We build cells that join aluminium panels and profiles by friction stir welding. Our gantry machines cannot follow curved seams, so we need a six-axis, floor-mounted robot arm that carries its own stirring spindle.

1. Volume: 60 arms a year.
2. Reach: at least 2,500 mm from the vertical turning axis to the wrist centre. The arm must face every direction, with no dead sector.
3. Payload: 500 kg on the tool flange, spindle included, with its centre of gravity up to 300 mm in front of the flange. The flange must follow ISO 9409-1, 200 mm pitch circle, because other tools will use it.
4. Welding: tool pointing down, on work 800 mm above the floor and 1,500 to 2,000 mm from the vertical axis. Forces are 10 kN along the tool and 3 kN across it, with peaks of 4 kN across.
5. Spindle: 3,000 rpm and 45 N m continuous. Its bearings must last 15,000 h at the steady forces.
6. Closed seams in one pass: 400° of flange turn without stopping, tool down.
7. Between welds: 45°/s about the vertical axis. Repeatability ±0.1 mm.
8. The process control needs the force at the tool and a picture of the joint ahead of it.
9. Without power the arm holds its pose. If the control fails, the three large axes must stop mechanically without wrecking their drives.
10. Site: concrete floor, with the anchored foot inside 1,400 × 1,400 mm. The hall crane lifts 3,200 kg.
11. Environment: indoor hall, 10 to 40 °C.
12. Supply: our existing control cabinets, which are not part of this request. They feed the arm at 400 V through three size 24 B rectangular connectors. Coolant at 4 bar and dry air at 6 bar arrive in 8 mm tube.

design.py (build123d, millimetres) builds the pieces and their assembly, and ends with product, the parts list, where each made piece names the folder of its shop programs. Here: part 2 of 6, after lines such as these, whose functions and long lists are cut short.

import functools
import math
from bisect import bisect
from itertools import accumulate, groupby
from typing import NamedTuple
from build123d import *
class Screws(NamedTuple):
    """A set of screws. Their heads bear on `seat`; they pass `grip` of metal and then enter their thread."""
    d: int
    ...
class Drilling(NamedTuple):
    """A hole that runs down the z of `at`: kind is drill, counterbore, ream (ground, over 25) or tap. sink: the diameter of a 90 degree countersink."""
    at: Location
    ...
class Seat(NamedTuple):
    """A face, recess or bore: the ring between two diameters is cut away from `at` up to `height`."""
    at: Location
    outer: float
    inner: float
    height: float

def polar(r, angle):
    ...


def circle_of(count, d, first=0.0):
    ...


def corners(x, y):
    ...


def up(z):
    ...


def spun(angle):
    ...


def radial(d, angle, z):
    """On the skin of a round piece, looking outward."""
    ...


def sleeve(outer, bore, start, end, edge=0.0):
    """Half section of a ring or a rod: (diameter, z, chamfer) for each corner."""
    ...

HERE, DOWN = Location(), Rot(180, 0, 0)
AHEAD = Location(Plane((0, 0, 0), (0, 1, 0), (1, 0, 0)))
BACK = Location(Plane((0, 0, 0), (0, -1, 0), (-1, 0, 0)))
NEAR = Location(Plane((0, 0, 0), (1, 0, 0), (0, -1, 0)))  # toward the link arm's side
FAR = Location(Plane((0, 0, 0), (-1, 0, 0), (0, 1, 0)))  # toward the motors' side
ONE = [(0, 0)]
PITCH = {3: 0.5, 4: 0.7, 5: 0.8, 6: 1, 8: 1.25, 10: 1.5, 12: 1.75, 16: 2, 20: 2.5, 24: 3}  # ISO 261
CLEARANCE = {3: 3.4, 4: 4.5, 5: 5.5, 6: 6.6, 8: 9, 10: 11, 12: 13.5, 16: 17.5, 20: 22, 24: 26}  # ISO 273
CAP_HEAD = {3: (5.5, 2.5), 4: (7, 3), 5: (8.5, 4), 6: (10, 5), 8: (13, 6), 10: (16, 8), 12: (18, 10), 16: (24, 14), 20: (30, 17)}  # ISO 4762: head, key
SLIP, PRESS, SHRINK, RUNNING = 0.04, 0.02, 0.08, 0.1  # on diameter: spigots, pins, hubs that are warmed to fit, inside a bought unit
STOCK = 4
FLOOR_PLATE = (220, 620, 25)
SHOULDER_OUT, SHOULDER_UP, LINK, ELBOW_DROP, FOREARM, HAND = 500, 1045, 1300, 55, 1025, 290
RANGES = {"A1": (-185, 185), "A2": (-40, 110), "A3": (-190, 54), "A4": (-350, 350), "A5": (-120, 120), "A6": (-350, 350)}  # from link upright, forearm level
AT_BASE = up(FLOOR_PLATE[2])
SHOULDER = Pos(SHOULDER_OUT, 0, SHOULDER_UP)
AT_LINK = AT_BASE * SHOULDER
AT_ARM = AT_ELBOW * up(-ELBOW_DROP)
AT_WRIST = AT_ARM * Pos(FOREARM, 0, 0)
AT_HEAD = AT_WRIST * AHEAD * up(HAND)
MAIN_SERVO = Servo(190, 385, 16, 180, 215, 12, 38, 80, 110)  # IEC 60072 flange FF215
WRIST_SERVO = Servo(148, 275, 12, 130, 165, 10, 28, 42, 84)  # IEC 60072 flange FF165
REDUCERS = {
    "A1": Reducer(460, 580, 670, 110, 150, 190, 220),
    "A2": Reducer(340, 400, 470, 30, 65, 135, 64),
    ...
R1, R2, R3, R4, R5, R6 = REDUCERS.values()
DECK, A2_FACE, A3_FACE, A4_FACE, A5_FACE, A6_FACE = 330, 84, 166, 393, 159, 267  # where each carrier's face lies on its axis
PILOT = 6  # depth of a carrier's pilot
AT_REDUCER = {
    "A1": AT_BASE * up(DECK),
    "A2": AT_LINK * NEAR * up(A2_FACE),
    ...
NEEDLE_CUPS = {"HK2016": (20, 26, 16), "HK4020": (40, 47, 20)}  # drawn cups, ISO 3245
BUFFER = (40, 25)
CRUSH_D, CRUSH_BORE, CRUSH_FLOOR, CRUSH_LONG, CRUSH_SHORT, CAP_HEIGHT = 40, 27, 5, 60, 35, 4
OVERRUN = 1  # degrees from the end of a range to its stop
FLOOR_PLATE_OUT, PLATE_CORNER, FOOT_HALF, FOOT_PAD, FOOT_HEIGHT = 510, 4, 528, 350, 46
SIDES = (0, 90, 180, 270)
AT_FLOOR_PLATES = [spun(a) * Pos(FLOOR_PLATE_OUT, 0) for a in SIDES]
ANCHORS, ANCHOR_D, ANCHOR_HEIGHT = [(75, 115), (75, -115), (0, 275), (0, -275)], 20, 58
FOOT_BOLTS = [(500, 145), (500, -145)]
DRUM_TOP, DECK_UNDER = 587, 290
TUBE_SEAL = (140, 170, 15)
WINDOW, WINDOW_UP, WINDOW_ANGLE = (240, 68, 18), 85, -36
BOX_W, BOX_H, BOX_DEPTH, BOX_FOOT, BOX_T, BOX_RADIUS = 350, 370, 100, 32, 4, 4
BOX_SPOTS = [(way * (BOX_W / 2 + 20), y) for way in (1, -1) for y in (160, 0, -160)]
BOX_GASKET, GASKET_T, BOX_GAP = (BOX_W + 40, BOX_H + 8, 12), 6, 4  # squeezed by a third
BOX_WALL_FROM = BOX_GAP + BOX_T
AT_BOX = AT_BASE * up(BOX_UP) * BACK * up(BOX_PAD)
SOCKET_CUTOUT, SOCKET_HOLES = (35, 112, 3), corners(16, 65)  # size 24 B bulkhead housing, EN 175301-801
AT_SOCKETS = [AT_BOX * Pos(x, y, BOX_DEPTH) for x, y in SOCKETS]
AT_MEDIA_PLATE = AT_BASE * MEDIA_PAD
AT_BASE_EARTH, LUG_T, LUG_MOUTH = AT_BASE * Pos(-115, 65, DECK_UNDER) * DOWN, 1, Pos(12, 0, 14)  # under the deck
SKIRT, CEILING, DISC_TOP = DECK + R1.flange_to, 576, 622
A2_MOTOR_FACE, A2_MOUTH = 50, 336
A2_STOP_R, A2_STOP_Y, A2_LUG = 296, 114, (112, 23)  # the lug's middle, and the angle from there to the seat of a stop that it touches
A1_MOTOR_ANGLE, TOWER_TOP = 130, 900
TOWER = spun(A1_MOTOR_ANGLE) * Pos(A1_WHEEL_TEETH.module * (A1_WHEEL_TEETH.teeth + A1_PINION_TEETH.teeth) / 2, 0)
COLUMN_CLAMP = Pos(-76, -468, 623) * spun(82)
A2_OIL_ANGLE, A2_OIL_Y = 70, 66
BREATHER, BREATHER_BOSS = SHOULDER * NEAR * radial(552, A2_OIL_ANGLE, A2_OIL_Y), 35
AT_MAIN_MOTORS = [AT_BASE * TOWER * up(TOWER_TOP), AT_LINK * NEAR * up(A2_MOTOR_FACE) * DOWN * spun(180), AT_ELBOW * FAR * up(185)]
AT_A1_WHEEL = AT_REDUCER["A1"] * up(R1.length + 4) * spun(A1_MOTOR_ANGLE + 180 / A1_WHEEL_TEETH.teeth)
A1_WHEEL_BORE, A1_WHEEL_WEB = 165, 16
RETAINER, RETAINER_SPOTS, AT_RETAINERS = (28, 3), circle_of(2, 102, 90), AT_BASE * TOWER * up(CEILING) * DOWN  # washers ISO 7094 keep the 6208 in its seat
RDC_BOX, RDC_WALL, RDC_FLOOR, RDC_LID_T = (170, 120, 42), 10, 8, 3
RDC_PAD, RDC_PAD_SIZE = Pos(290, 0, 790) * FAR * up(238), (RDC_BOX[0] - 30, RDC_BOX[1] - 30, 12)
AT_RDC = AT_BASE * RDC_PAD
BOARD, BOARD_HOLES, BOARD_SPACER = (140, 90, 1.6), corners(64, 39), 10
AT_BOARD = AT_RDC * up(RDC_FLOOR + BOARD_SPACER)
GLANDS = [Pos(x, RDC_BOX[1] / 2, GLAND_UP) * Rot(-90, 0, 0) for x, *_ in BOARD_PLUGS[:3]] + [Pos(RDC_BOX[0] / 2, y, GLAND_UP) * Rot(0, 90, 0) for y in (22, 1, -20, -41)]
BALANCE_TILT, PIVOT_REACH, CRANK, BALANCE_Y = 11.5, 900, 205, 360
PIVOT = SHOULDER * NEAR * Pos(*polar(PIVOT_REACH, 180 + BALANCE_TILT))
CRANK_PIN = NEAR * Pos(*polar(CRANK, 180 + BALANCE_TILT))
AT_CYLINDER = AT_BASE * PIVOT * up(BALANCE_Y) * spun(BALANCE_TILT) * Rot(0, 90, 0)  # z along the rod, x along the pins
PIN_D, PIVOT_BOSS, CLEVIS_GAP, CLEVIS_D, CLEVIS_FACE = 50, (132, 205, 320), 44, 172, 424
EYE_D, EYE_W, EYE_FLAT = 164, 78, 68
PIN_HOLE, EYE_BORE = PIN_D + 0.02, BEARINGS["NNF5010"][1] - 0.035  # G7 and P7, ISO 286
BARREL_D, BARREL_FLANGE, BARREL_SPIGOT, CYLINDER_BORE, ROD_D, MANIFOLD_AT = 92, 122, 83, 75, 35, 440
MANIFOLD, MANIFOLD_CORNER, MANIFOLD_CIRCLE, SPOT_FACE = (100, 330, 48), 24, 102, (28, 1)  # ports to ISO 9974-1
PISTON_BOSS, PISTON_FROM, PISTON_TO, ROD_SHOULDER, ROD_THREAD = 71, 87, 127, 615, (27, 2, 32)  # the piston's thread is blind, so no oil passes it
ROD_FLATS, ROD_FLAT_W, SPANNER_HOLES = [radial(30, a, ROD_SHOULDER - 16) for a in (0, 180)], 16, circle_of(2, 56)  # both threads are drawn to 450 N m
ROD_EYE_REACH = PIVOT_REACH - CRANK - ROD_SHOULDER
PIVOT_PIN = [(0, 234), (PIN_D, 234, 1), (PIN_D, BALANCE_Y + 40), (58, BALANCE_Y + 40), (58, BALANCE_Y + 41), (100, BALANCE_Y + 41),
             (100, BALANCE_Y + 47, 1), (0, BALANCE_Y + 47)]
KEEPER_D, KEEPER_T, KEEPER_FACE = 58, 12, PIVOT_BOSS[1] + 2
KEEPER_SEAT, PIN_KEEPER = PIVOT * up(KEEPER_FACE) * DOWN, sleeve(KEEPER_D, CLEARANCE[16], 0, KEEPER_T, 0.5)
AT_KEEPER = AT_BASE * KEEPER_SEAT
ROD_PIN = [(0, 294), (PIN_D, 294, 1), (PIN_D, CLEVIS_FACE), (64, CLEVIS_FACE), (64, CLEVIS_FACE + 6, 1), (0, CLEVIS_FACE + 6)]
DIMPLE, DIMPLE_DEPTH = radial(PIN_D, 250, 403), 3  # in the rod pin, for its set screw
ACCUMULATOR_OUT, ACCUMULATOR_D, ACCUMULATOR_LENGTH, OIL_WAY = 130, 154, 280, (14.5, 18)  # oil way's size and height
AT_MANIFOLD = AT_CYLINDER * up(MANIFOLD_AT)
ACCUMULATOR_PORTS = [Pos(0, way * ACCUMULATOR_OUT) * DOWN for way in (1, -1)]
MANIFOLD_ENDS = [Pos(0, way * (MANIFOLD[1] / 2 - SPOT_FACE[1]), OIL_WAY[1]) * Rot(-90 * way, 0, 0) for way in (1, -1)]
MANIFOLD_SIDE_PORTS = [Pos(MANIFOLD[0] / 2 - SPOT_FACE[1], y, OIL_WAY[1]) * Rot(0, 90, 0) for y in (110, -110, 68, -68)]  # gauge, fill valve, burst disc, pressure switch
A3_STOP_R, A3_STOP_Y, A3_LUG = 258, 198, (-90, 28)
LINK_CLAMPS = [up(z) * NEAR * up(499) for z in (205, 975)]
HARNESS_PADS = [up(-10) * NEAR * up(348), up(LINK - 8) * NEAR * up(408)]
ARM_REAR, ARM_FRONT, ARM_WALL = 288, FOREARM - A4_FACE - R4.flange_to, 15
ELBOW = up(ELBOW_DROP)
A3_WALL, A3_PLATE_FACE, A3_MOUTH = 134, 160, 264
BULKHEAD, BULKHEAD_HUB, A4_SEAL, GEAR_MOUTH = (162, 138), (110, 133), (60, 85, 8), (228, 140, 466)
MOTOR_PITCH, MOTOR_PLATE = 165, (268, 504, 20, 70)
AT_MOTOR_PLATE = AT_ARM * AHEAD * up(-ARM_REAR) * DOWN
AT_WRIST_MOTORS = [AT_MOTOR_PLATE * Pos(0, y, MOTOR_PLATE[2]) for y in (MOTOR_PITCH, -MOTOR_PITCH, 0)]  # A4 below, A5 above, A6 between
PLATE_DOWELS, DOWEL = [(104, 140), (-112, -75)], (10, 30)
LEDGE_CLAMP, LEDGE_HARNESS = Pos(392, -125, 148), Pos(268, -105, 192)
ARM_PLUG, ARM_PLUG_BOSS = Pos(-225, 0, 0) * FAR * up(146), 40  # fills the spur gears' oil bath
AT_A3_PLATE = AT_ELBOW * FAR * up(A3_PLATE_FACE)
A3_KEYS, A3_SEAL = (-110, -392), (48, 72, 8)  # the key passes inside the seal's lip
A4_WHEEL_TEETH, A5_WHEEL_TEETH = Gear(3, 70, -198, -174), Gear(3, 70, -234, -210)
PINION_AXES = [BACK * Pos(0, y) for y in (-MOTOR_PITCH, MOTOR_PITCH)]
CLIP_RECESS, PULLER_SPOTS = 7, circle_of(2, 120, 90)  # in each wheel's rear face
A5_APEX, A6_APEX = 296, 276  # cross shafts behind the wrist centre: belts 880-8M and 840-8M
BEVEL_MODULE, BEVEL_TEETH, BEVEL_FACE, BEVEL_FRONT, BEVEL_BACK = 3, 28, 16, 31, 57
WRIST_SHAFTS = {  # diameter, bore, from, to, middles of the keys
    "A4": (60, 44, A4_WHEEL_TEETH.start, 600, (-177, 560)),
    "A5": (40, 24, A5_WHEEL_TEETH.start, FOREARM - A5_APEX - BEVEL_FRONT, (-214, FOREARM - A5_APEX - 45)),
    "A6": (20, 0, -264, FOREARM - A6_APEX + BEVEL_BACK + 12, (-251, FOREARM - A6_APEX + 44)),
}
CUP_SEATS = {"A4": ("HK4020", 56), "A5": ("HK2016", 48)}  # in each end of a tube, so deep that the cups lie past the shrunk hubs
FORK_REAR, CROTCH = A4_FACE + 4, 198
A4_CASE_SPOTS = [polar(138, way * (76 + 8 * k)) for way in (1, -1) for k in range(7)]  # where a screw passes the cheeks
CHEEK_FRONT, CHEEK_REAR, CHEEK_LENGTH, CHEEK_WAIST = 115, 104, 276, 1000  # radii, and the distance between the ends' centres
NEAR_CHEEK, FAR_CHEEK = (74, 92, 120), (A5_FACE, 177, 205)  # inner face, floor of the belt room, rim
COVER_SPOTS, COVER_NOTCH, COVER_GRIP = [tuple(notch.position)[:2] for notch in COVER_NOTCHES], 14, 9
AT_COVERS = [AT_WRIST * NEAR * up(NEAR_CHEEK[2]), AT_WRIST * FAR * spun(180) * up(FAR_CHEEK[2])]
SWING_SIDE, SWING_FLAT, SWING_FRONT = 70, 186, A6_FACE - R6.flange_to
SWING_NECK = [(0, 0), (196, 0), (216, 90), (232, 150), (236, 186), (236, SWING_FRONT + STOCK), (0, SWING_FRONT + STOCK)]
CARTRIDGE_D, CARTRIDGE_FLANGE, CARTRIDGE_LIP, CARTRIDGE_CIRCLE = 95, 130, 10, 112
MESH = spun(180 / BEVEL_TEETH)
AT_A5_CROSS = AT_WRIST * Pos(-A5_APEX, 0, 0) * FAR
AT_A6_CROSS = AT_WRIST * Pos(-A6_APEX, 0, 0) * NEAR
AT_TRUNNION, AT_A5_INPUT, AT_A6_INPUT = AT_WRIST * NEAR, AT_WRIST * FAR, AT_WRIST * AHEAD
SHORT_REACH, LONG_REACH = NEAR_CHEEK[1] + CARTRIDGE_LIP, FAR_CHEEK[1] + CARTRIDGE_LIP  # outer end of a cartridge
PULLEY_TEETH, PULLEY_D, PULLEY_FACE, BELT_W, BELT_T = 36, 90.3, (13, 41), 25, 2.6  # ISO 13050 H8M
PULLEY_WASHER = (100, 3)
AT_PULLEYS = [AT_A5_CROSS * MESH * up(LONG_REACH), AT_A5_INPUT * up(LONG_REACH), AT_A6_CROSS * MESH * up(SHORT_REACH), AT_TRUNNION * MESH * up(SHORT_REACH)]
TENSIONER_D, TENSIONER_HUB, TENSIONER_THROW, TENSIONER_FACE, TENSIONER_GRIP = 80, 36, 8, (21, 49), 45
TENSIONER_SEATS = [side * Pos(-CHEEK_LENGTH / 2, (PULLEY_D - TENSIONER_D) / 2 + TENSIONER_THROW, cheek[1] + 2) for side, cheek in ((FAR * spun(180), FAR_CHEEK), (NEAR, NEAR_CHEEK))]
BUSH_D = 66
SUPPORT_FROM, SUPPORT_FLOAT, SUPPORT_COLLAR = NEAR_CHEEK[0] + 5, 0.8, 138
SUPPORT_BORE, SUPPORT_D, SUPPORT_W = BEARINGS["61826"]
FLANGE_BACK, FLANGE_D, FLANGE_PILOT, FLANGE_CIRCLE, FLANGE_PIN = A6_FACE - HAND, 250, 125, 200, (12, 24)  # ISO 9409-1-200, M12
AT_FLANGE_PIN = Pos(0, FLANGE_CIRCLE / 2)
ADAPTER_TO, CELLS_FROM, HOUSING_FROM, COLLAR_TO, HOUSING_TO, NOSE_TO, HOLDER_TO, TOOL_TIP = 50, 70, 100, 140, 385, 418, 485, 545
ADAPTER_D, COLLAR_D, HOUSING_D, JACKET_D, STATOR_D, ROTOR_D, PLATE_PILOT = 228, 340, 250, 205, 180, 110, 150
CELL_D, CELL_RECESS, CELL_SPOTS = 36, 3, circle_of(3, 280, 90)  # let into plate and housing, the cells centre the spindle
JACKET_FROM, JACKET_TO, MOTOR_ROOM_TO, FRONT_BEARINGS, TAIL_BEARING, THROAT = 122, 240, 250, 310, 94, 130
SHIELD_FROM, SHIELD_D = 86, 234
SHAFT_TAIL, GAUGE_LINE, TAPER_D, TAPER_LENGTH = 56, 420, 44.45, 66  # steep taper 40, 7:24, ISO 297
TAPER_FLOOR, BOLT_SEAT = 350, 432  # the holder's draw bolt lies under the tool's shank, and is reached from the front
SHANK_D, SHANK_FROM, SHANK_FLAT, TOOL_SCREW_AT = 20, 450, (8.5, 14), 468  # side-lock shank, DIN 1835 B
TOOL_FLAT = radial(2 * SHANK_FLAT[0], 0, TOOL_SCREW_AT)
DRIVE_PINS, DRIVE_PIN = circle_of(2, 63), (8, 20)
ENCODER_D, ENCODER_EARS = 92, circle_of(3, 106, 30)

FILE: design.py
FITTING_ANGLES, FITTING_R, TUBE_D, FITTING_MOUTH = (124, 139, 154, 169, 184), 154, 8, Pos(18, 0, 17) * Rot(0, 90, 0)
FEEDTHROUGHS = [spun(a) * Pos(FITTING_R, 0, COLLAR_TO) for a in FITTING_ANGLES]  # spare ways through the collar, with a fitting at each end
PURGE_ANGLE, PURGE_AT, PURGE_R, VENT_ANGLE, VENT_AT = 208, 325, 86, 200, 117  # air enters in front of the motor and leaves behind it
PORT_BLOCK, PORT_BLOCK_T, PORT_BLOCK_SPOTS, PORT_FLAT = (32, 44, 5), 12, [(0, 15), (0, -15)], (36, 60, 2.5)  # an oblong block at each; its flat's length, width and depth
PORT_SEATS = [radial(d - 2 * PORT_FLAT[2], angle, z) for d, angle, z in ((HOUSING_D, PURGE_ANGLE, PURGE_AT), (COLLAR_D, VENT_ANGLE, VENT_AT))]
PURGE_IN, PURGE_OUT = (seat * up(PORT_BLOCK_T) * spun(angle) for seat, angle in zip(PORT_SEATS, (60, 90)))
WEEP_HOLE = radial(HOUSING_D, 270, JACKET_TO + 5)  # lets out what passes the front O-ring
CLIP_HOLES = [radial(COLLAR_D, a + 7.5, z) for a in FITTING_ANGLES[:-1] for z in (110, 128)]  # in the collar's rim, for tube clips
FITTINGS = [*FEEDTHROUGHS, *(place * up(HOUSING_FROM - COLLAR_TO) * DOWN for place in FEEDTHROUGHS), PURGE_OUT, PURGE_IN]
TOP = Rot(-90, 0, 0)
TERMINAL_BOX, TERMINAL_WALL, TERMINAL_LID_T, TERMINAL_SEAT = (96, 80, 69), 5, 3, Pos(0, 164, HOUSING_FROM) * TOP
MEDIA_BLOCK, MEDIA_SEAT = (130, 56, 50), Pos(-20, 119, 196) * TOP
HOUSING_FLATS, BLOCK_CORNER = [(TERMINAL_SEAT * Pos(0, -20), (110, 44)), (MEDIA_SEAT * Pos(20, 0), (100, MEDIA_BLOCK[1] + 2))], 3
TERMINAL_ROOMS = [((TERMINAL_BOX[0] - 2 * TERMINAL_WALL, width, 11), y) for width, y in ((36, -17), (30, 20))]  # a wall parts the phases from the signals
TERMINAL_INLETS = {name: Pos(TERMINAL_BOX[0] / 2, y, z) * Rot(0, 90, 0) for name, y, z in (("Power socket", -17, 42), ("Signal socket", 21, 53), ("Signal gland", 20, 25))}
GROMMET_HOLE, GROMMET_SPOTS, FLOOR_WINDOW = 12, [(30, 20), (-30, 20)], (62, 18, 6)
STRIP, STRIP_SPOTS = (40, 20, 16), [(14, 0), (-14, 0)]
AT_STRIP = AT_HEAD * TERMINAL_SEAT * Pos(0, TERMINAL_ROOMS[1][1], TERMINAL_WALL)
LEAD_WAY, LEAD_SLEEVE = (14, 22, 114), 70  # for the stator's leads: diameter, x, z, and its sleeve's length
LEAD_MOUTH = TERMINAL_SEAT * Pos(LEAD_WAY[1], HOUSING_FROM - LEAD_WAY[2])
AT_LUGS = [AT_BASE_EARTH, AT_HEAD * TERMINAL_SEAT * Pos(-LEAD_WAY[1], HOUSING_FROM - LEAD_WAY[2])]
FLOW_SWITCH_AT, AIR_VALVE_AT, WATER_PORT = Pos(-40, 4, MEDIA_BLOCK[2]), Pos(40, -12, MEDIA_BLOCK[2]), (20, 4)
# Water runs in along the upper way, down past the flow switch, and back along the plugged lower way to the port
WATER_INLET, WATER_PLUG, AIR_OUTLET = (Pos(MEDIA_BLOCK[0] / 2, y, z) * Rot(0, 90, 0) for y, z in ((WATER_PORT[1], 34), (WATER_PORT[1], 14), (-15, 34)))
PORT_SEAL, PORT_SEAL_SEAT = (10, 2), (14, 1.6)
WATER_OUTLET = radial(HOUSING_D, -20, 190)
RAIL_DROP, RAIL_T, CAMERA_AT, LAMP_AT = 128, 9, 350, 456
SIGHT_LINE = up(44) * FAR  # the camera looks along the spindle, through the ring lamp, at the joint ahead of the tool
BRACKET_RING, BRACKET_T = (160, 124), 10
AT_CAMERA = AT_HEAD * Pos(0, -RAIL_DROP - RAIL_T, CAMERA_AT) * Rot(90, 0, 0)
AT_LAMP = AT_HEAD * Pos(0, -RAIL_DROP - RAIL_T, LAMP_AT) * Rot(90, 0, 0)

# ================================================================ dress pack
HOSE_D, CONDUIT_D, CONDUIT_PITCH = 70, 42, 44  # conduit NW 36
HOSE_ROOT, CLAMP_RIB, CONDUIT_SQUEEZE = 64, 3, 1  # a rib in each clamp lies in a corrugation of the hose
CLAMP_UP, CLAMP_D, CLAMP_SCREWS, CLAMP_EAR, SLIM, WIDE = 42, 102, [(48, 0), (-48, 0)], 14, 30, 54
HARNESS_UP, POST_OUT, POST_GRIP, POST_ANGLE = 25, 182, 82, 15
HARNESS_SCREWS, PAD_LENGTH = [(52, 0), (-52, 0)], 124
AT_SLIM_CLAMPS = [AT_LINK * place for place in LINK_CLAMPS]
AT_ADAPTER, POST_FEET = AT_HEAD * spun(POST_ANGLE), radial(2 * (POST_OUT - POST_GRIP), 0, ADAPTER_TO / 2 - 1) * spun(90)  # spot faces for the post's sleeves
HOSE_POST = spun(POST_ANGLE) * POST_FEET * up(POST_GRIP)
AT_WIDE_CLAMPS = [AT_BASE * COLUMN_CLAMP, AT_ARM * LEDGE_CLAMP, AT_HEAD * HOSE_POST]
AT_HARNESS_CLAMPS = [AT_LINK * place for place in HARNESS_PADS] + [AT_ARM * LEDGE_HARNESS]
RETRACTOR = Pos(-490, 20, 424) * Rot(0, 4.2, 0)  # rear end of its axis, which runs along x
AT_RETRACTOR = AT_ARM * RETRACTOR
SHELL, SHELL_CORNER, SHELL_WALL, SHELL_JOINT, SHELL_END, SHELL_NECK = 124, 22, 5, 470, 790, (116, 840)
SHELL_FEET, SHELL_FOOT_DROP = (210, 450, 490, 730), 76
SHELL_EARS, SHELL_EAR_OUT = (36, 445, 495, 770), 70
EAR_SPOTS = [(x, y) for x in SHELL_EARS for y in (SHELL_EAR_OUT, -SHELL_EAR_OUT)][1:]  # the leads' slot takes the place of the far rear ear
EAR_GUSSET, NECK_LUG = [(60, -28), (74, -8), (74, 8), (60, 28)], (26, 44, 6)
SLIDER_AT, SLIDER_LENGTH, SLIDER_STROKE = 8, 44, 650  # it rests on the housing's rear wall
BIGHT, INLET_W = 70, 64  # the leads turn in through a slot in the rear wall and the far side, and their bight rolls on by half the stroke
SPRING_D, SPRING_WIRE, SPRING_COILS, SPRING_FREE = 84, 5, 22, 910  # shot-peened, because every move of the wrist works it
SPRING_FROM, SPRING_TO, SPRING_POCKET, TRUMPET_FROM = SLIDER_AT + 5, 836, SPRING_D + 3, 780  # the spring's front end lies in the trumpet's sleeve
AT_SPRING, SPRING_FITTED = AT_RETRACTOR * AHEAD * up(SPRING_FROM), SPRING_TO - SPRING_FROM
TRUMPET = [(76, SPRING_TO), (SPRING_POCKET, SPRING_TO), (SPRING_POCKET, TRUMPET_FROM, 2), (108, TRUMPET_FROM), (108, SHELL_END - SHELL_WALL), (95.6, SHELL_END - SHELL_WALL), (95.6, SHELL_NECK[1] + 0.3), (112, SHELL_NECK[1] + 0.3),
           (120, 858), (146, 872), (148, 880), (138, 882), (104, 868), (84, 850), (76, SPRING_TO + 2)]
RAIL, RAIL_FROM = (590, 90, 8, 10), 180
RAIL_POSTS, RAIL_POST = (275, 680), (44, 76, 14)
AT_RAIL = AT_RETRACTOR * up(-SHELL_FOOT_DROP - RAIL[2])
PROTECTOR = [(HOSE_D, -28), (84, -28), (100, -16), (106, 0), (100, 16), (84, 28), (HOSE_D, 28),
             (HOSE_D, CLAMP_RIB / 2), (HOSE_ROOT, CLAMP_RIB / 2), (HOSE_ROOT, -CLAMP_RIB / 2), (HOSE_D, -CLAMP_RIB / 2)]
AT_PROTECTOR = AT_ARM * Location(Plane((604, 282, 149), z_dir=(0.66, 0.45, -0.6)))


# ================================================================ stops
def stop_seats(axis, radius, y, lug, turns):
    """The seats of the two stops that a lug meets just past the ends of its travel, each looking at the lug."""
    return [axis * NEAR * spun(lug[0] + angle + way * (lug[1] + OVERRUN)) * Pos(radius, 0, y) * Rot(90 * way, 0, 0) for angle, way in zip(turns, (-1, 1))]


A2_STOPS = stop_seats(SHOULDER, A2_STOP_R, A2_STOP_Y, A2_LUG, (-RANGES["A2"][1], -RANGES["A2"][0]))
A3_STOPS = stop_seats(ELBOW, A3_STOP_R, A3_STOP_Y, A3_LUG, RANGES["A3"])
# A1 turns more than once round, so its stop trails: a lug under the column throws a lever in the base over from one stop to the other
LEVER_LENGTH, LEVER_W, LEVER_T, LEVER_OUT, LEVER_UP, LEVER_STOP = 180, 60, 24.6, 368, 370, 160
LEVER_PIVOT, A1_LUG, A1_LUG_FROM = (20, 25), (0, 5), 505  # shoulder screw ISO 7379
LEVER_SEAT = Pos(-LEVER_OUT, 0, LEVER_UP) * AHEAD
LUG_CORNER = (LEVER_OUT * math.tan(math.radians(RANGES["A1"][1] + OVERRUN + A1_LUG[1] - 180)), A1_LUG_FROM - LEVER_UP)
LEVER_LEAN = math.degrees(math.atan2(*LUG_CORNER) + math.asin(LEVER_W / 2 / math.hypot(*LUG_CORNER)))
AT_LEVER = AT_BASE * LEVER_SEAT * spun(-LEVER_LEAN) * up((LEVER_PIVOT[1] - LEVER_T) / 2)
A1_STOPS = [LEVER_SEAT * spun(-way * LEVER_LEAN) * Pos(way * (LEVER_W / 2 + CRUSH_LONG + CAP_HEIGHT), LEVER_STOP, LEVER_PIVOT[1] / 2) * Rot(0, -90 * way, 0) for way in (1, -1)]
# A5: the cone of the swing housing's neck meets two buffers in the fork's crotch
NECK_D, NECK_AT = ((a + b) / 2 for a, b in zip(*SWING_NECK[2:4]))
NECK_SLOPE = math.degrees(math.atan2(NECK_D - SWING_NECK[2][0], 2 * (NECK_AT - SWING_NECK[2][1])))
A5_BUFFERS = [side * spun(RANGES["A5"][1] + OVERRUN) * Pos(NECK_AT, NECK_D / 2) * spun(NECK_SLOPE) * Pos(0, BUFFER[1]) * Rot(90, 0, 0) for side in (NEAR, FAR * spun(180))]
AT_BUFFERS = [AT_WRIST * place for place in A5_BUFFERS]
AT_LONG_STOPS, AT_SHORT_STOPS = [AT_BASE * seat for seat in A1_STOPS + A2_STOPS], [AT_ARM * seat for seat in A3_STOPS]
AT_STOP_CAPS = [place * up(CRUSH_LONG) for place in AT_LONG_STOPS] + [place * up(CRUSH_SHORT) for place in AT_SHORT_STOPS]

# ================================================================ oil baths and zeroing
FILL_PORTS = {  # the piece's place, the wall, and the mouths: A1 stage, wrist motors' spur gears, and the two rooms of mitre gears
    "Base": (AT_BASE, DECK - DECK_UNDER, [spun(WINDOW_ANGLE) * Pos(98, 0, DECK_UNDER) * DOWN]),
    "Column": (AT_BASE, DISC_TOP - CEILING, [spun(80) * Pos(200, 0, DISC_TOP - 1)]),
    "Forearm": (AT_ARM, 22, [Pos(-215, 0, -252) * DOWN]),
    "Wrist fork": (AT_WRIST, 39, [Pos(-290, 40) * side * up(121) for side in (HERE, DOWN)]),
    "Swing housing": (AT_WRIST, 30, [Pos(70, 0) * side * up(107) for side in (HERE, DOWN)]),
}
PLUG_SUNK = 3
# The A2 and A3 reducers are filled and drained through two holes in each carrier, between its screws. An O-ring seals each to a drilled way in the casting.
OIL_HOLE, OIL_BORE = 8, 12
OIL_SPOTS = {"A2": [polar(148, a) for a in (A2_OIL_ANGLE, 290)], "A3": [polar(132, a) for a in (99, 279)]}
A2_DRAIN_LENGTH, A3_OIL_LENGTH, A3_OIL_Y = 136, 90, 150
A2_DRAIN = SHOULDER * NEAR * Pos(*OIL_SPOTS["A2"][1]) * radial(2 * A2_DRAIN_LENGTH, 305, A2_OIL_Y)
A3_OIL_PORTS = [ELBOW * NEAR * Pos(x, y) * radial(2 * A3_OIL_LENGTH, math.degrees(math.atan2(y, x)), A3_OIL_Y) for x, y in OIL_SPOTS["A3"]]
# An axis stands at zero when pins in two holes, one on each side of the joint, lie under one straight edge.
ZERO_PIN = (6, 12)
ZERO_HOLES = {
    "Base": [radial(868, 90, 570)],
    "Column": [radial(878, 90, 597), SHOULDER * NEAR * radial(539, 135, 72)],
    "Link arm": [NEAR * radial(532, 135, 115), up(LINK) * NEAR * radial(442, 180, 236)],
    "Forearm": [ELBOW * NEAR * radial(442, 180, 158), AHEAD * radial(303, 45, ARM_FRONT - 16)],
    "Wrist fork": [AHEAD * radial(272, 45, 16 - FORK_REAR), FAR * radial(2 * CHEEK_FRONT, 120, 168)],
    "Swing housing": [FAR * radial(296, 120, 100), AHEAD * radial(236, 45, 200)],
    "Tool flange": [radial(FLANGE_D, 45, -8)],
}


# ================================================================ screws, all set with thread-locking compound
# Cap screws are class 12.9. At the reducers they are drawn to 40, 80, 135, 330 and 650 N m (M8 to M20) on dry faces, and each ring grips 1.6 times its axis's peak torque or more. Against A2's brake, which can give 45 kN m, that is 1.2 times.
def case_screws(axis, d, length, spots, sunk=0):
    """Through a reducer's flange, from the carrier's side."""
    size = REDUCERS[axis]
    return [Screws(d, length, AT_REDUCER[axis] * up(size.flange_from + sunk) * DOWN, spots, size.flange_to - size.flange_from - sunk, sunk)]


def carrier_screws(axis, d, length, spots, wall, sunk=0):
    """Through a wall into a reducer's carrier."""
    return [Screws(d, length, AT_REDUCER[axis] * up(-wall) * DOWN, spots, wall, sunk)]


def motor_screws(size, length, places):
    return [Screws(size.screw, length, place * up(size.flange), circle_of(4, size.circle, 45), size.flange) for place in places]


def set_screw(d, length, tip, wall):
    """A set screw whose tip bears at `tip`, in a wall of that thickness."""
    return Screws(d, length, tip * up(length), ONE, length - wall, standard="ISO4026")


CARTRIDGE_SPOTS = circle_of(4, CARTRIDGE_CIRCLE, 45)
SCREWS = {
    "Foot bolt": [Screws(24, 70, AT_BASE * spun(a) * up(FOOT_HEIGHT), FOOT_BOLTS, FOOT_HEIGHT, standard="ISO4017") for a in SIDES],
    "Box screw": [Screws(8, 20, AT_BOX * up(BOX_WALL_FROM), BOX_SPOTS, BOX_T)],
    "Media plate screw": [Screws(6, 16, AT_MEDIA_PLATE * up(BOX_T), corners(78, 20), BOX_T)],
    "Stop screw": [Screws(8, 20, place * up(CRUSH_FLOOR), ONE, CRUSH_FLOOR) for place in AT_LONG_STOPS + AT_SHORT_STOPS],
    "Keeper screw": [Screws(16, 65, AT_KEEPER * up(KEEPER_T), ONE, KEEPER_T + PIVOT_PIN[0][1] - KEEPER_FACE)],
    "Port block screw": [Screws(4, 16, AT_HEAD * seat * up(PORT_BLOCK_T - 4), PORT_BLOCK_SPOTS, PORT_BLOCK_T - 4, 4) for seat in PORT_SEATS],
    "Socket screw": [Screws(4, 10, place * up(5), SOCKET_HOLES, 5) for place in AT_SOCKETS],
    "A1 carrier screw": carrier_screws("A1", 20, 70, circle_of(18, 390), DECK - DECK_UNDER),
    "A1 case screw": case_screws("A1", 16, 70, circle_of(20, 628)),
    "A1 wheel screw": [Screws(10, 30, AT_A1_WHEEL * up(A1_WHEEL_WEB), circle_of(6, 194), A1_WHEEL_WEB)],
    "Retainer screw": [Screws(8, 16, AT_RETAINERS * up(RETAINER[1]), RETAINER_SPOTS, RETAINER[1])],
    "A2 carrier screw": carrier_screws("A2", 16, 60, circle_of(18, 296), A2_FACE - A2_MOTOR_FACE),
    "A2 case screw": case_screws("A2", 16, 60, circle_of(16, 436)),
    "A3 carrier screw": carrier_screws("A3", 16, 60, circle_of(20, 230), A3_FACE - A3_WALL),
    "A3 case screw": case_screws("A3", 12, 50, circle_of(24, 376)),
    "A3 plate screw": [Screws(10, 40, AT_A3_PLATE * up(25), circle_of(6, 294), 25)],

    "Main motor screw": motor_screws(MAIN_SERVO, 35, AT_MAIN_MOTORS),
    "Wrist motor screw": motor_screws(WRIST_SERVO, 30, AT_WRIST_MOTORS),
    "Motor plate screw": [Screws(10, 40, AT_MOTOR_PLATE * up(MOTOR_PLATE[2]), corners(98, 105) + corners(92, 180), MOTOR_PLATE[2])],
    "A4 case screw": case_screws("A4", 10, 120, A4_CASE_SPOTS, 12),
    "A4 carrier screw": [Screws(12, 160, AT_REDUCER["A4"] * up(R4.length), circle_of(16, 184), R4.length)],
    "A5 case screw": case_screws("A5", 10, 40, circle_of(16, 248)),
    "A5 carrier screw": carrier_screws("A5", 12, 35, circle_of(18, 156), FAR_CHEEK[1] - A5_FACE),
    "A6 case screw": case_screws("A6", 8, 50, circle_of(20, 214), 9),
    "A6 carrier screw": carrier_screws("A6", 10, 30, circle_of(18, 148), 12, 11),
    "Cartridge screw": [Screws(8, 25, place * up(reach), CARTRIDGE_SPOTS, CARTRIDGE_LIP)
                        for place, reach in ((AT_A5_CROSS, LONG_REACH), (AT_A6_CROSS, SHORT_REACH), (AT_A6_INPUT, LONG_REACH))],
    "Trunnion screw": [Screws(8, 50, AT_TRUNNION * up(SHORT_REACH), circle_of(6, CARTRIDGE_CIRCLE), SHORT_REACH - SWING_SIDE)],
    "Pulley screw": [Screws(8, 16, place * up(PULLEY_FACE[1] + PULLEY_WASHER[1]), ONE, PULLEY_WASHER[1] + 0.5) for place in AT_PULLEYS],
    "Tensioner screw": [Screws(8, 55, AT_WRIST * seat * up(TENSIONER_GRIP), ONE, TENSIONER_GRIP) for seat in TENSIONER_SEATS],
    "Cover screw": [Screws(6, 20, place * up(COVER_GRIP), COVER_SPOTS, COVER_GRIP) for place in AT_COVERS],
    "Hub set screw": [set_screw(8, 12, place * radial(38, 180, -45), 12) for place in AT_MAIN_MOTORS[::2]]
    + [set_screw(8, 12, place * radial(28, 180, -24), 11) for place in AT_WRIST_MOTORS],
    "Pin set screw": [set_screw(10, 40, AT_BASE * PIVOT * radial(PIN_D, 90, 295), 42), set_screw(10, 50, AT_LINK * CRANK_PIN * DIMPLE * up(-DIMPLE_DEPTH), 61 + DIMPLE_DEPTH)],
    "Manifold screw": [Screws(12, 55, AT_MANIFOLD * up(MANIFOLD[2] - 13), circle_of(4, MANIFOLD_CIRCLE, 45), MANIFOLD[2] - 13, 13)],
    "Adapter screw": [Screws(12, 90, AT_HEAD * up(CELLS_FROM), circle_of(12, FLANGE_CIRCLE, 90)[1:], CELLS_FROM)],
    "Load cell screw": [Screws(16, 90, AT_HEAD * up(COLLAR_TO), CELL_SPOTS, COLLAR_TO - CELLS_FROM)],
    "Shield screw": [Screws(6, 25, AT_HEAD * up(SHIELD_FROM) * DOWN, circle_of(6, 222, 15), HOUSING_FROM - SHIELD_FROM)],
    "Encoder screw": [Screws(4, 10, AT_HEAD * up(SHIELD_FROM - 4) * DOWN, ENCODER_EARS, 4)],
    "Nose screw": [Screws(8, 35, AT_HEAD * up(NOSE_TO - 10), circle_of(8, 174, 22.5), NOSE_TO - 10 - HOUSING_TO, 10)],
    "Draw bolt": [Screws(12, 110, AT_HEAD * up(BOLT_SEAT), ONE, BOLT_SEAT - TAPER_FLOOR)],
    "Tool screw": [set_screw(10, 25, AT_HEAD * TOOL_FLAT, 27.5)],
    "Terminal box screw": [Screws(6, 16, AT_HEAD * TERMINAL_SEAT * up(TERMINAL_WALL), [(35, -28), (-35, -28)], TERMINAL_WALL)],
    "Earth screw": [Screws(6, 10, place * up(LUG_T), ONE, LUG_T) for place in AT_LUGS],
    "Strip screw": [Screws(4, 10, AT_STRIP * DOWN * up(TERMINAL_WALL), STRIP_SPOTS, TERMINAL_WALL)],
    "Media block screw": [Screws(6, 50, AT_HEAD * MEDIA_SEAT * up(42), [(-4, -16), (46, 18)], 42, 8)],
    "Bracket screw": [Screws(6, 20, AT_HEAD * up(NOSE_TO + BRACKET_T), [polar(71, 200), polar(88, 270), polar(71, 340)], BRACKET_T)],
    "Camera screw": [Screws(5, 12, place * DOWN * up(3.5), ONE, 3.5, 5.5) for place in (AT_CAMERA, AT_LAMP)],
    "Clamp screw": [Screws(8, 70, place * up(CLAMP_UP + CLAMP_EAR), CLAMP_SCREWS, CLAMP_UP + CLAMP_EAR) for place in AT_SLIM_CLAMPS + AT_WIDE_CLAMPS[:2]],
    "Post screw": [Screws(8, 150, AT_WIDE_CLAMPS[2] * up(CLAMP_UP + CLAMP_EAR), CLAMP_SCREWS, CLAMP_UP + CLAMP_EAR + POST_GRIP)],
    "Harness screw": [Screws(8, 60, place * up(2 * HARNESS_UP), HARNESS_SCREWS, 2 * HARNESS_UP) for place in AT_HARNESS_CLAMPS],
    "Rail screw": [Screws(10, 25, AT_RAIL * up(RAIL[2]), [(x, y) for x in RAIL_POSTS for y in (22, -22)], RAIL[2])],
    "Shell foot screw": [Screws(6, 20, AT_RETRACTOR * up(12 - SHELL_FOOT_DROP), [(x, y) for x in feet for y in (34, -34)], 12, SHELL_FOOT_DROP + SHELL_WALL - SHELL / 2 - 12)
                         for feet in (SHELL_FEET[:2], SHELL_FEET[2:])],
    "Shell screw": [Screws(5, 25, AT_RETRACTOR * up(9), spots, 18) for spots in (EAR_SPOTS[:3], EAR_SPOTS[3:])],
    "Converter box screw": [Screws(6, 16, AT_RDC * up(RDC_FLOOR), corners(45, 25), RDC_FLOOR)],
    "Board screw": [Screws(3, 16, AT_BOARD * up(BOARD[2]), BOARD_HOLES, BOARD[2] + BOARD_SPACER)],
    "Lid screw": [Screws(4, 10, AT_RDC * up(RDC_BOX[2] + RDC_LID_T), corners(RDC_BOX[0] / 2 - 7, RDC_BOX[1] / 2 - 7), RDC_LID_T),
                  Screws(4, 10, AT_HEAD * TERMINAL_SEAT * up(TERMINAL_BOX[2] + TERMINAL_LID_T), corners(TERMINAL_BOX[0] / 2 - 5, TERMINAL_BOX[1] / 2 - 5), TERMINAL_LID_T)],
}
SLEEVED, SLEEVE_WALL, SLEEVE_PLAY = ("Clamp screw", "Post screw", "Harness screw", "Shell foot screw", "Bracket screw"), 1, 0.3  # steel sleeves carry the preload past plastic
SLEEVE_HOLE = {d: d + 2 * SLEEVE_WALL + SLEEVE_PLAY for d in (6, 8)}
STUDS = {"Buffer": (10, 1.5, 16), "Oil plug": (16, 1.5, 12), "Port": (12, 1.5, 10), "Accumulator": (22, 1.5, 14), "Fitting": (10, 1, 8), "Gland": (12, 1.5, 8),
         "Signal gland": (16, 1.5, 8), "Signal socket": (20, 1.5, 8), "Power socket": (32, 1.5, 8), "Fill plug": (16, 1.5, 10), "Media coupling": (16, 1.5, 18),
         "Lever pivot": (16, 2, 22)}  # thread, pitch, length
GLAND_BODIES = {"Gland": (15, 20, 7), "Signal gland": (20, 22, 9)}  # across flats, height, cable; EN 62444
ROUND_PLUGS = {"Power socket": (46, 80), "Signal socket": (26, 60)}  # sizes M40 and M23: diameter, and length with the plug on


# ================================================================ holes, piece by piece
def chosen(name, which):
    return SCREWS[name] if which is None else [SCREWS[name][k] for k in which]


def clear(piece, name, which=None):
    """Clearance holes and counterbores for those screws, in the coordinates of a piece that stands at `piece`."""
    holes = []
    for screws in chosen(name, which):
        for place in screws.places:
            at = piece.inverse() * place
            holes.append(Drilling(at, (SLEEVE_HOLE if name in SLEEVED else CLEARANCE)[screws.d], screws.grip + 0.5))
            if screws.sunk:
                holes.append(Drilling(at * up(screws.sunk), CAP_HEAD[screws.d][0] + 1.5, screws.sunk, "counterbore"))
    return holes


def tapped(piece, name, which=None, through=0):
    """Their threads: two pitches past the screw's tip, or right through a wall of that thickness."""
    holes = []
    for screws in chosen(name, which):
        depth = (through or screws.length - screws.grip) + 2 * PITCH[screws.d]
        holes += [Drilling(piece.inverse() * place * up(-screws.grip), screws.d, depth, "tap", PITCH[screws.d]) for place in screws.places]
    return holes


def ports(name, places):
    d, pitch, length = STUDS[name]
    return [Drilling(place, d, length + 2 * pitch, "tap", pitch) for place in places]


def reamed(at, spots, d, depth):
    return [Drilling(at * Pos(x, y), d, depth, "ream") for x, y in spots]


def grease_ways(head, bearings):
    """From the nipple in a pin's head to the middle of each bearing; the nipple's thread also takes the puller."""
    return ports("Fitting", [up(head)]) + [Drilling(up(head), 6, head - min(bearings) + 2)] + [Drilling(radial(PIN_D, 90 + BALANCE_TILT, z), 3, PIN_D / 2) for z in bearings]


def countersunk(holes, depth):
    """Breaks the mouths of holes that stay open to the hand"""
    return [hole._replace(sink=hole.d + 2 * depth) for hole in holes]


def plug_threads(mouths):
    return countersunk([hole._replace(depth=hole.depth + PLUG_SUNK) for hole in ports("Fill plug", mouths)], PLUG_SUNK)


def oil_ways(piece, axis, mouths):
    """From each mouth along the wall, and across to a hole in that reducer's carrier."""
    holes = []
    for mouth, (x, y) in zip(mouths, OIL_SPOTS[axis]):
        port = piece.inverse() * AT_REDUCER[axis] * Pos(x, y)
        along, across = (mouth.inverse() * port).position.Z, (port.inverse() * mouth).position.Z
        holes += [Drilling(mouth, OIL_BORE, OIL_HOLE / 2 + 1 - along), Drilling(port, OIL_HOLE, -across)]
    return holes


def puller_threads(face, spots, d, depth):
    return [Drilling(face * Pos(x, y), d, depth, "tap", PITCH[d]) for x, y in spots]


HOLES = {
    "Floor plate": tapped(AT_FLOOR_PLATES[0], "Foot bolt", [0], FLOOR_PLATE[2]) + [Drilling(Pos(x, y, FLOOR_PLATE[2]), CLEARANCE[ANCHOR_D], FLOOR_PLATE[2] + 1) for x, y in ANCHORS],
    "Base": clear(AT_BASE, "Foot bolt") + clear(AT_BASE, "A1 carrier screw") + tapped(AT_BASE, "Box screw") + tapped(AT_BASE, "Earth screw", [0])
    + tapped(AT_BASE, "Media plate screw") + ports("Lever pivot", [LEVER_SEAT]) + tapped(AT_BASE, "Stop screw", [0, 1]),
    "Stop lever": reamed(up(LEVER_PIVOT[1]), ONE, LEVER_PIVOT[0], LEVER_PIVOT[1] + 1),
    "Connector box": tapped(AT_BOX, "Socket screw", through=BOX_T),
    "Box frame": clear(AT_BOX * up(BOX_GAP), "Box screw"),
    "Media plate": clear(AT_MEDIA_PLATE, "Media plate screw"),
    "Column": tapped(AT_BASE, "A1 case screw") + clear(AT_BASE, "A2 carrier screw") + tapped(AT_BASE, "Main motor screw", [0, 1])
    + tapped(AT_BASE, "Clamp screw", [2]) + tapped(AT_BASE, "Converter box screw") + countersunk(tapped(AT_BASE, "Pin set screw", [0]), 1.5) + tapped(AT_BASE, "Retainer screw")
    + tapped(AT_BASE, "Stop screw", [2, 3]) + ports("Oil plug", [BREATHER]) + plug_threads([A2_DRAIN]) + oil_ways(AT_BASE, "A2", [BREATHER, A2_DRAIN]),
    "A1 wheel": clear(AT_A1_WHEEL, "A1 wheel screw"),
    "Converter box": clear(AT_RDC, "Converter box screw") + tapped(AT_RDC, "Board screw", through=RDC_FLOOR) + tapped(AT_RDC, "Lid screw", [0])
    + [Drilling(place, STUDS["Gland"][0], RDC_WALL + 3, "tap", STUDS["Gland"][1]) for place in GLANDS],
    "Converter lid": clear(AT_RDC * up(RDC_BOX[2]), "Lid screw", [0]),
    "Cylinder barrel": tapped(AT_CYLINDER, "Manifold screw") + [Drilling(radial(BARREL_D, 270, EYE_FLAT + 13), 4, 12)],
    "Manifold": clear(AT_MANIFOLD, "Manifold screw") + ports("Oil plug", MANIFOLD_ENDS) + ports("Port", MANIFOLD_SIDE_PORTS) + ports("Accumulator", ACCUMULATOR_PORTS)
    + [Drilling(end, OIL_WAY[0], 130) for end in MANIFOLD_ENDS] + [Drilling(port, 6, MANIFOLD[0] / 2) for port in MANIFOLD_SIDE_PORTS],
    "Piston": [Drilling(up(PISTON_TO), ROD_THREAD[0], ROD_THREAD[2] + 2 * ROD_THREAD[1], "tap", ROD_THREAD[1])] + [Drilling(Pos(x, y, PISTON_FROM) * DOWN, 8, 9) for x, y in SPANNER_HOLES],
    "Pivot pin": grease_ways(PIVOT_PIN[-1][1], (BALANCE_Y - 20, BALANCE_Y + 20)) + tapped(AT_BASE * PIVOT, "Keeper screw"),
    "Rod pin": grease_ways(ROD_PIN[-1][1], [BALANCE_Y]) + [Drilling(DIMPLE, 10.2, DIMPLE_DEPTH)],
    "Rod eye": [Drilling(BACK * up(ROD_EYE_REACH), ROD_THREAD[0], ROD_EYE_REACH - 29, "tap", ROD_THREAD[1])],
    "Link arm": tapped(AT_LINK, "A2 case screw") + tapped(AT_LINK, "A3 case screw") + tapped(AT_LINK, "Clamp screw", [0, 1], 31)
    + tapped(AT_LINK, "Harness screw", [0, 1]) + reamed(CRANK_PIN * up(CLEVIS_FACE), ONE, PIN_HOLE, 132) + tapped(AT_LINK, "Pin set screw", [1], 62),
    "Forearm": clear(AT_ARM, "A3 carrier screw") + tapped(AT_ARM, "A3 plate screw") + tapped(AT_ARM, "Motor plate screw", through=26) + tapped(AT_ARM, "A4 case screw")
    + tapped(AT_ARM, "Clamp screw", [3]) + tapped(AT_ARM, "Harness screw", [2]) + tapped(AT_ARM, "Rail screw") + tapped(AT_ARM, "Stop screw", [4, 5])
    + [Drilling(ARM_PLUG, STUDS["Oil plug"][0], 28, "tap", STUDS["Oil plug"][1])] + reamed(AT_ARM.inverse() * AT_MOTOR_PLATE, PLATE_DOWELS, DOWEL[0], DOWEL[1] / 2)
    + plug_threads(A3_OIL_PORTS) + oil_ways(AT_ARM, "A3", A3_OIL_PORTS),
    "A3 motor plate": clear(AT_A3_PLATE, "A3 plate screw") + tapped(AT_A3_PLATE, "Main motor screw", [2], 31),
    "Wrist motor plate": clear(AT_MOTOR_PLATE, "Motor plate screw") + tapped(AT_MOTOR_PLATE, "Wrist motor screw", through=MOTOR_PLATE[2])
    + reamed(up(MOTOR_PLATE[2]), PLATE_DOWELS, DOWEL[0], MOTOR_PLATE[2] + 1),
    **{f"{axis} shaft": [Drilling(end, NEEDLE_CUPS[cup][1], depth, "ream") for end in (up(WRIST_SHAFTS[axis][2]) * DOWN, up(WRIST_SHAFTS[axis][3]))]
       for axis, (cup, depth) in CUP_SEATS.items()},
    **{name: puller_threads(up(teeth.start) * DOWN, PULLER_SPOTS, 8, 14) for name, teeth in (("A4 wheel", A4_WHEEL_TEETH), ("A5 wheel", A5_WHEEL_TEETH))},
    "Coupling": tapped(AT_MAIN_MOTORS[0], "Hub set screw", [0]),
    "Motor hub": tapped(AT_WRIST_MOTORS[0], "Hub set screw", [2], 13),
    "Wrist fork": tapped(AT_WRIST, "A4 carrier screw") + clear(AT_WRIST, "A5 carrier screw") + tapped(AT_WRIST, "Cartridge screw", [0, 1]) + tapped(AT_WRIST, "Cover screw")
    + tapped(AT_WRIST, "Tensioner screw") + ports("Buffer", A5_BUFFERS),
    "Wrist cover": clear(AT_COVERS[0], "Cover screw", [0]),
    "Swing housing": tapped(AT_WRIST, "A5 case screw") + tapped(AT_WRIST, "A6 case screw") + tapped(AT_WRIST, "Cartridge screw", [2])
    + tapped(AT_WRIST, "Trunnion screw", through=20),
    "Long cartridge": clear(AT_A5_CROSS, "Cartridge screw", [0]),
    "Short cartridge": clear(AT_A6_CROSS, "Cartridge screw", [1]),
    "Trunnion": clear(AT_TRUNNION, "Trunnion screw"),
    "Long cross shaft": tapped(AT_A5_CROSS * MESH, "Pulley screw", [0]),
    "Short cross shaft": tapped(AT_A6_CROSS * MESH, "Pulley screw", [2]),
    "Tool flange": clear(AT_HEAD, "A6 carrier screw") + tapped(AT_HEAD, "Adapter screw", through=27) + reamed(AT_FLANGE_PIN, ONE, FLANGE_PIN[0], FLANGE_PIN[1] / 2),
    "Spindle adapter": [hole._replace(at=hole.at * up(ADAPTER_TO - CELLS_FROM), depth=ADAPTER_TO + 0.5) for hole in clear(AT_ADAPTER, "Adapter screw")]
    + reamed(spun(-POST_ANGLE) * AT_FLANGE_PIN * DOWN, ONE, FLANGE_PIN[0] + 0.03, FLANGE_PIN[1] / 2 + 1) + tapped(AT_ADAPTER, "Post screw")
    + [Drilling(POST_FEET * Pos(x, y, 8), 14, 8, "counterbore") for x, y in CLAMP_SCREWS],
    "Sensor plate": [hole._replace(depth=CELLS_FROM - ADAPTER_TO + 0.5) for hole in clear(AT_HEAD, "Adapter screw")]
    + tapped(AT_HEAD, "Load cell screw", through=CELLS_FROM - ADAPTER_TO),
    "Spindle housing": clear(AT_HEAD, "Load cell screw") + tapped(AT_HEAD, "Shield screw") + tapped(AT_HEAD, "Nose screw") + tapped(AT_HEAD, "Terminal box screw")
    + tapped(AT_HEAD, "Media block screw") + tapped(AT_HEAD, "Port block screw") + ports("Fitting", [*FITTINGS[:-2], WATER_OUTLET])
    + tapped(AT_HEAD, "Earth screw", [1]) + [Drilling(place, 6, COLLAR_TO - HOUSING_FROM) for place in FEEDTHROUGHS]
    + [Drilling(MEDIA_SEAT * Pos(*WATER_PORT), 8, 20), Drilling(WATER_OUTLET, 8, 26), Drilling(PORT_SEATS[0], 8, HOUSING_D / 2 - PURGE_R), Drilling(PORT_SEATS[1], 6, 67),
       Drilling(spun(PURGE_ANGLE) * Pos(PURGE_R, 0, MOTOR_ROOM_TO) * DOWN, 8, PURGE_AT - MOTOR_ROOM_TO), Drilling(WEEP_HOLE, 3, 33), Drilling(LEAD_MOUTH, LEAD_WAY[0], 66)]
    + countersunk([Drilling(place, 4, 6, "tap", PITCH[4]) for place in CLIP_HOLES], 0.5),
    "Cooling jacket": puller_threads(up(JACKET_FROM) * DOWN, circle_of(4, STATOR_D + 11), 5, 10),
    "End shield": clear(AT_HEAD, "Shield screw") + tapped(AT_HEAD, "Encoder screw"),
    "Nose cap": clear(AT_HEAD, "Nose screw") + tapped(AT_HEAD, "Bracket screw"),
    "Spindle shaft": reamed(up(GAUGE_LINE), DRIVE_PINS, DRIVE_PIN[0], 10) + tapped(AT_HEAD, "Draw bolt"),
    "Tool holder": [Drilling(up(GAUGE_LINE - TAPER_LENGTH) * DOWN, CLEARANCE[12], BOLT_SEAT - TAPER_FLOOR), Drilling(up(HOLDER_TO), SHANK_D - 0.25, HOLDER_TO - BOLT_SEAT, "counterbore")]
    + reamed(up(HOLDER_TO), ONE, SHANK_D, HOLDER_TO - SHANK_FROM + 2) + tapped(AT_HEAD, "Tool screw")
    + [Drilling(Pos(x, y, GAUGE_LINE + 2) * DOWN, DRIVE_PIN[0] + 0.2, 9) for x, y in DRIVE_PINS],
    "Terminal box": clear(AT_HEAD * TERMINAL_SEAT, "Terminal box screw") + clear(AT_HEAD * TERMINAL_SEAT, "Strip screw") + tapped(AT_HEAD * TERMINAL_SEAT, "Lid screw", [1])
    + [Drilling(inlet, STUDS[name][0], 13, "tap", STUDS[name][1]) for name, inlet in TERMINAL_INLETS.items()]
    + [Drilling(Pos(x, y) * DOWN, GROMMET_HOLE, TERMINAL_WALL + 1) for x, y in GROMMET_SPOTS],
    "Terminal lid": clear(AT_HEAD * TERMINAL_SEAT * up(TERMINAL_BOX[2]), "Lid screw", [1]),
    "Terminal strip": tapped(AT_STRIP, "Strip screw"),
    "Camera": tapped(AT_CAMERA, "Camera screw", [0]),
    "Media block": clear(AT_HEAD * MEDIA_SEAT, "Media block screw") + ports("Port", [FLOW_SWITCH_AT, AIR_VALVE_AT]) + ports("Fitting", [WATER_INLET, WATER_PLUG, AIR_OUTLET])
    + [Drilling(WATER_INLET, 9, 106), Drilling(WATER_PLUG, 9, 106), Drilling(FLOW_SWITCH_AT, 8, 36), Drilling(Pos(*WATER_PORT) * DOWN, 8, 14),
       Drilling(Pos(*WATER_PORT) * DOWN, *PORT_SEAL_SEAT, "counterbore"), Drilling(AIR_OUTLET, 5, 25)],
    "Port block": clear(AT_HEAD * PORT_SEATS[0], "Port block screw", [0]) + [Drilling(DOWN, *PORT_SEAL_SEAT, "counterbore")]
    + [Drilling(up(PORT_BLOCK_T), STUDS["Fitting"][0], PORT_BLOCK_T + 2, "tap", STUDS["Fitting"][1])],
    "Camera bracket": clear(AT_HEAD, "Bracket screw") + clear(AT_HEAD, "Camera screw"),
    "Retractor rail": clear(AT_RAIL, "Rail screw") + tapped(AT_RAIL, "Shell foot screw", through=RAIL[2]),

    **{f"{axis} reducer case": clear(AT_REDUCER[axis], f"{axis} case screw") for axis in REDUCERS},
    **{f"{axis} reducer carrier": (clear if axis == "A4" else tapped)(AT_REDUCER[axis], f"{axis} carrier screw") for axis in REDUCERS},
    "A1 reducer input": tapped(AT_REDUCER["A1"], "A1 wheel screw"),
}
for owner, (_, wall, mouths) in FILL_PORTS.items():
    HOLES[owner] += plug_threads(mouths) + [Drilling(mouth, OIL_BORE, wall + 1) for mouth in mouths]
for owner, mouths in ZERO_HOLES.items():
    HOLES[owner] += countersunk([Drilling(mouth, *ZERO_PIN, "ream") for mouth in mouths], 1)


# ================================================================ machined seats
def faced(at, outer, inner=0.0, height=STOCK + 1):
    return Seat(at, outer, inner, height)


def bored(at, d, height):
    return Seat(at, d, d - 2 * STOCK - 4, height)


A2_SEAT, A3_SEAT = A2_FACE + R2.flange_to, A3_FACE + R3.flange_to
LINK_PILOT, SEAT_RELIEF = 10, 10
SEATS = {
    "Base": [faced(DOWN, 1124, 880), faced(up(DECK_UNDER) * DOWN, 450, 150), faced(up(DECK), R1.carrier, 150, PILOT + 1),
             bored(up(DECK - TUBE_SEAL[2]), TUBE_SEAL[1], TUBE_SEAL[2])],
    "Column": [faced(up(SKIRT) * DOWN, 680, 560), bored(up(CEILING - 10) * DOWN, R1.body, CEILING - 10 - SKIRT), bored(up(DISC_TOP + 1) * DOWN, 140, DISC_TOP - CEILING + 2),
               bored(TOWER * up(CEILING + 18) * DOWN, 80 - PRESS, 19), faced(TOWER * up(TOWER_TOP), 260, 160), bored(TOWER * up(TOWER_TOP - 8), MAIN_SERVO.spigot, 8),
               faced(SHOULDER * NEAR * up(A2_FACE), R2.carrier, 160, PILOT + 1), bored(SHOULDER * NEAR * up(A2_MOTOR_FACE - STOCK - 1), MAIN_SERVO.spigot, 39),
               faced(PIVOT * up(PIVOT_BOSS[2]), 160, 30), bored(PIVOT * up(PIVOT_BOSS[1] + 25), PIN_HOLE, PIVOT_BOSS[2] - PIVOT_BOSS[1] - 25),
               faced(SHOULDER * FAR * up(-A2_MOTOR_FACE), 328, 160), faced(RDC_PAD, 220), faced(KEEPER_SEAT, KEEPER_D + 2, height=8), faced(BREATHER, BREATHER_BOSS + 4)],
    "Link arm": [faced(NEAR * up(A2_SEAT) * DOWN, R2.flange, R2.body - 12), bored(NEAR * up(A2_SEAT + LINK_PILOT + 1) * DOWN, R2.body, LINK_PILOT + 1),
                 faced(up(LINK) * NEAR * up(A3_SEAT) * DOWN, R3.flange, R3.body - 12), bored(up(LINK) * NEAR * up(A3_SEAT + LINK_PILOT + 1) * DOWN, R3.body, LINK_PILOT + 1)],
    "Forearm": [faced(BACK * up(ARM_REAR), 560, 130), bored(BACK * up(BULKHEAD[0] - 18), 95 - PRESS, 19), faced(AHEAD * up(ARM_FRONT), 310, 230),
                bored(AHEAD * up(ARM_FRONT - 37), R4.body, 37), faced(ELBOW * NEAR * up(A3_FACE), R3.carrier, 40, PILOT + 1),
                bored(ELBOW * NEAR * up(A3_FACE - A3_SEAL[2] - 2), A3_SEAL[1], A3_SEAL[2] + 2), faced(ELBOW * FAR * up(A3_PLATE_FACE), 336, 240),
                bored(ELBOW * FAR * up(120), A3_MOUTH, A3_PLATE_FACE - 120), faced(ELBOW * FAR * up(-A3_WALL), 258, 40),
                bored(BACK * up(BULKHEAD_HUB[1] - 1), A4_SEAL[1], BULKHEAD[0] - BULKHEAD_HUB[1] + 2), faced(ARM_PLUG, ARM_PLUG_BOSS + 4),
                *(bored(axis * up(BULKHEAD[0] - 17), 80, 18) for axis in PINION_AXES)],
    "Wrist fork": [faced(BACK * up(FORK_REAR), 280, 130), faced(BACK * up(A4_FACE), R4.carrier, 130), Seat(BACK * up(A6_APEX - BEVEL_BACK - 12), 42 - PRESS, 0, 13),
                   bored(Pos(-A5_APEX, 0, 0) * FAR * up(FAR_CHEEK[1] - 48), CARTRIDGE_D, 48), faced(Pos(-A5_APEX, 0, 0) * FAR * up(FAR_CHEEK[1]), CARTRIDGE_FLANGE + 1, 80),
                   bored(Pos(-A6_APEX, 0, 0) * NEAR * up(50), CARTRIDGE_D, NEAR_CHEEK[1] - 50), faced(Pos(-A6_APEX, 0, 0) * NEAR * up(NEAR_CHEEK[1]), CARTRIDGE_FLANGE + 4, 80),
                   bored(NEAR * up(SUPPORT_FROM - SUPPORT_FLOAT), SUPPORT_D, SUPPORT_W + 1), faced(FAR * up(FAR_CHEEK[1]), 182, 40), bored(FAR * up(A5_FACE - STOCK - 1), BUSH_D, 23),
                   faced(FAR * up(A5_FACE) * DOWN, 200, 40), *(faced(seat, TENSIONER_HUB + 2 * TENSIONER_THROW + 4, height=3) for seat in TENSIONER_SEATS)],
    "Swing housing": [faced(FAR * up(A5_FACE - R5.flange_to), R5.flange + 4, 210), bored(FAR * up(A5_FACE - R5.flange_to - LINK_PILOT - 1), R5.body, LINK_PILOT + 1),
                      faced(NEAR * up(SWING_SIDE), 210, 80), bored(NEAR * up(49), CARTRIDGE_D, SWING_SIDE - 49), faced(AHEAD * up(SWING_FRONT), 244, 180),
                      bored(AHEAD * up(SWING_FRONT - 20), R6.body, 20), faced(AHEAD * up(FAR_CHEEK[1]), CARTRIDGE_FLANGE + 2, 80),
                      bored(AHEAD * up(FAR_CHEEK[1] - 31), CARTRIDGE_D, 31)],
    "Manifold": [faced(port, SPOT_FACE[0], height=SPOT_FACE[1] + 1) for port in MANIFOLD_SIDE_PORTS + MANIFOLD_ENDS],
    "Sensor plate": [faced(Pos(x, y, CELLS_FROM - CELL_RECESS), CELL_D - PRESS, height=CELL_RECESS) for x, y in CELL_SPOTS],
    "Spindle housing": [faced(Pos(x, y, HOUSING_FROM + CELL_RECESS) * DOWN, CELL_D + 2 * SLIP, height=CELL_RECESS) for x, y in CELL_SPOTS],
}


# ================================================================ features
def outline(section):
    """A half section as (radius, z) corners, with its chamfers drawn out."""
    points = [Vector(corner[0] / 2, corner[1]) for corner in section]
    out = []
    for k, (corner, here) in enumerate(zip(section, points)):
        if len(corner) > 2 and corner[2]:
            out += [here + (other - here).normalized() * corner[2] for other in (points[k - 1], points[(k + 1) % len(points)])]
        else:
            out.append(here)
    return [(p.X, p.Y) for p in out]


def turn(section, at=HERE, mode=Mode.ADD):
    """Revolves a half section about the z of `at`."""
    face = Face(Wire.make_polygon([(r, 0, z) for r, z in outline(section)]))
    revolve(face.moved(at), Axis.Z.located(at), mode=mode)


def bore(d, start, end, at=HERE):
    turn(sleeve(d, 0, start, end), at, Mode.SUBTRACT)


def groove(root, start, end):
    turn(sleeve(root + 40, root, start, end), mode=Mode.SUBTRACT)


def polygon(points, radius=0.0):
    """A flat face through (x, y) corners; a third number is that corner's own radius."""
    face = Face(Wire.make_polygon([point[:2] for point in points]))
    for x, y, *own in points:
        if r := (own[0] if own else radius):
            face = face.fillet_2d(r, [face.vertices().sort_by_distance((x, y, 0))[0]])
    return face


def oblong(width, height, radius=0.0):
    return polygon(corners(width / 2, height / 2), radius)


def hexagon(across):
    return polygon(circle_of(6, across / math.cos(math.pi / 6)))


def disc(d):
    return Face(Wire.make_circle(d / 2))


def slot(length, width):
    with BuildSketch(mode=Mode.PRIVATE) as sketch:
        SlotOverall(length, width)
    return sketch.face()


def pad(face, start, end, at=HERE, mode=Mode.ADD):
    """Extrudes a flat face between two heights of `at`."""
    extrude(face.moved(at * up(start)), end - start, dir=Plane(at).z_dir, mode=mode)


def pocket(face, start, end, at=HERE):
    pad(face, start, end, at, Mode.SUBTRACT)
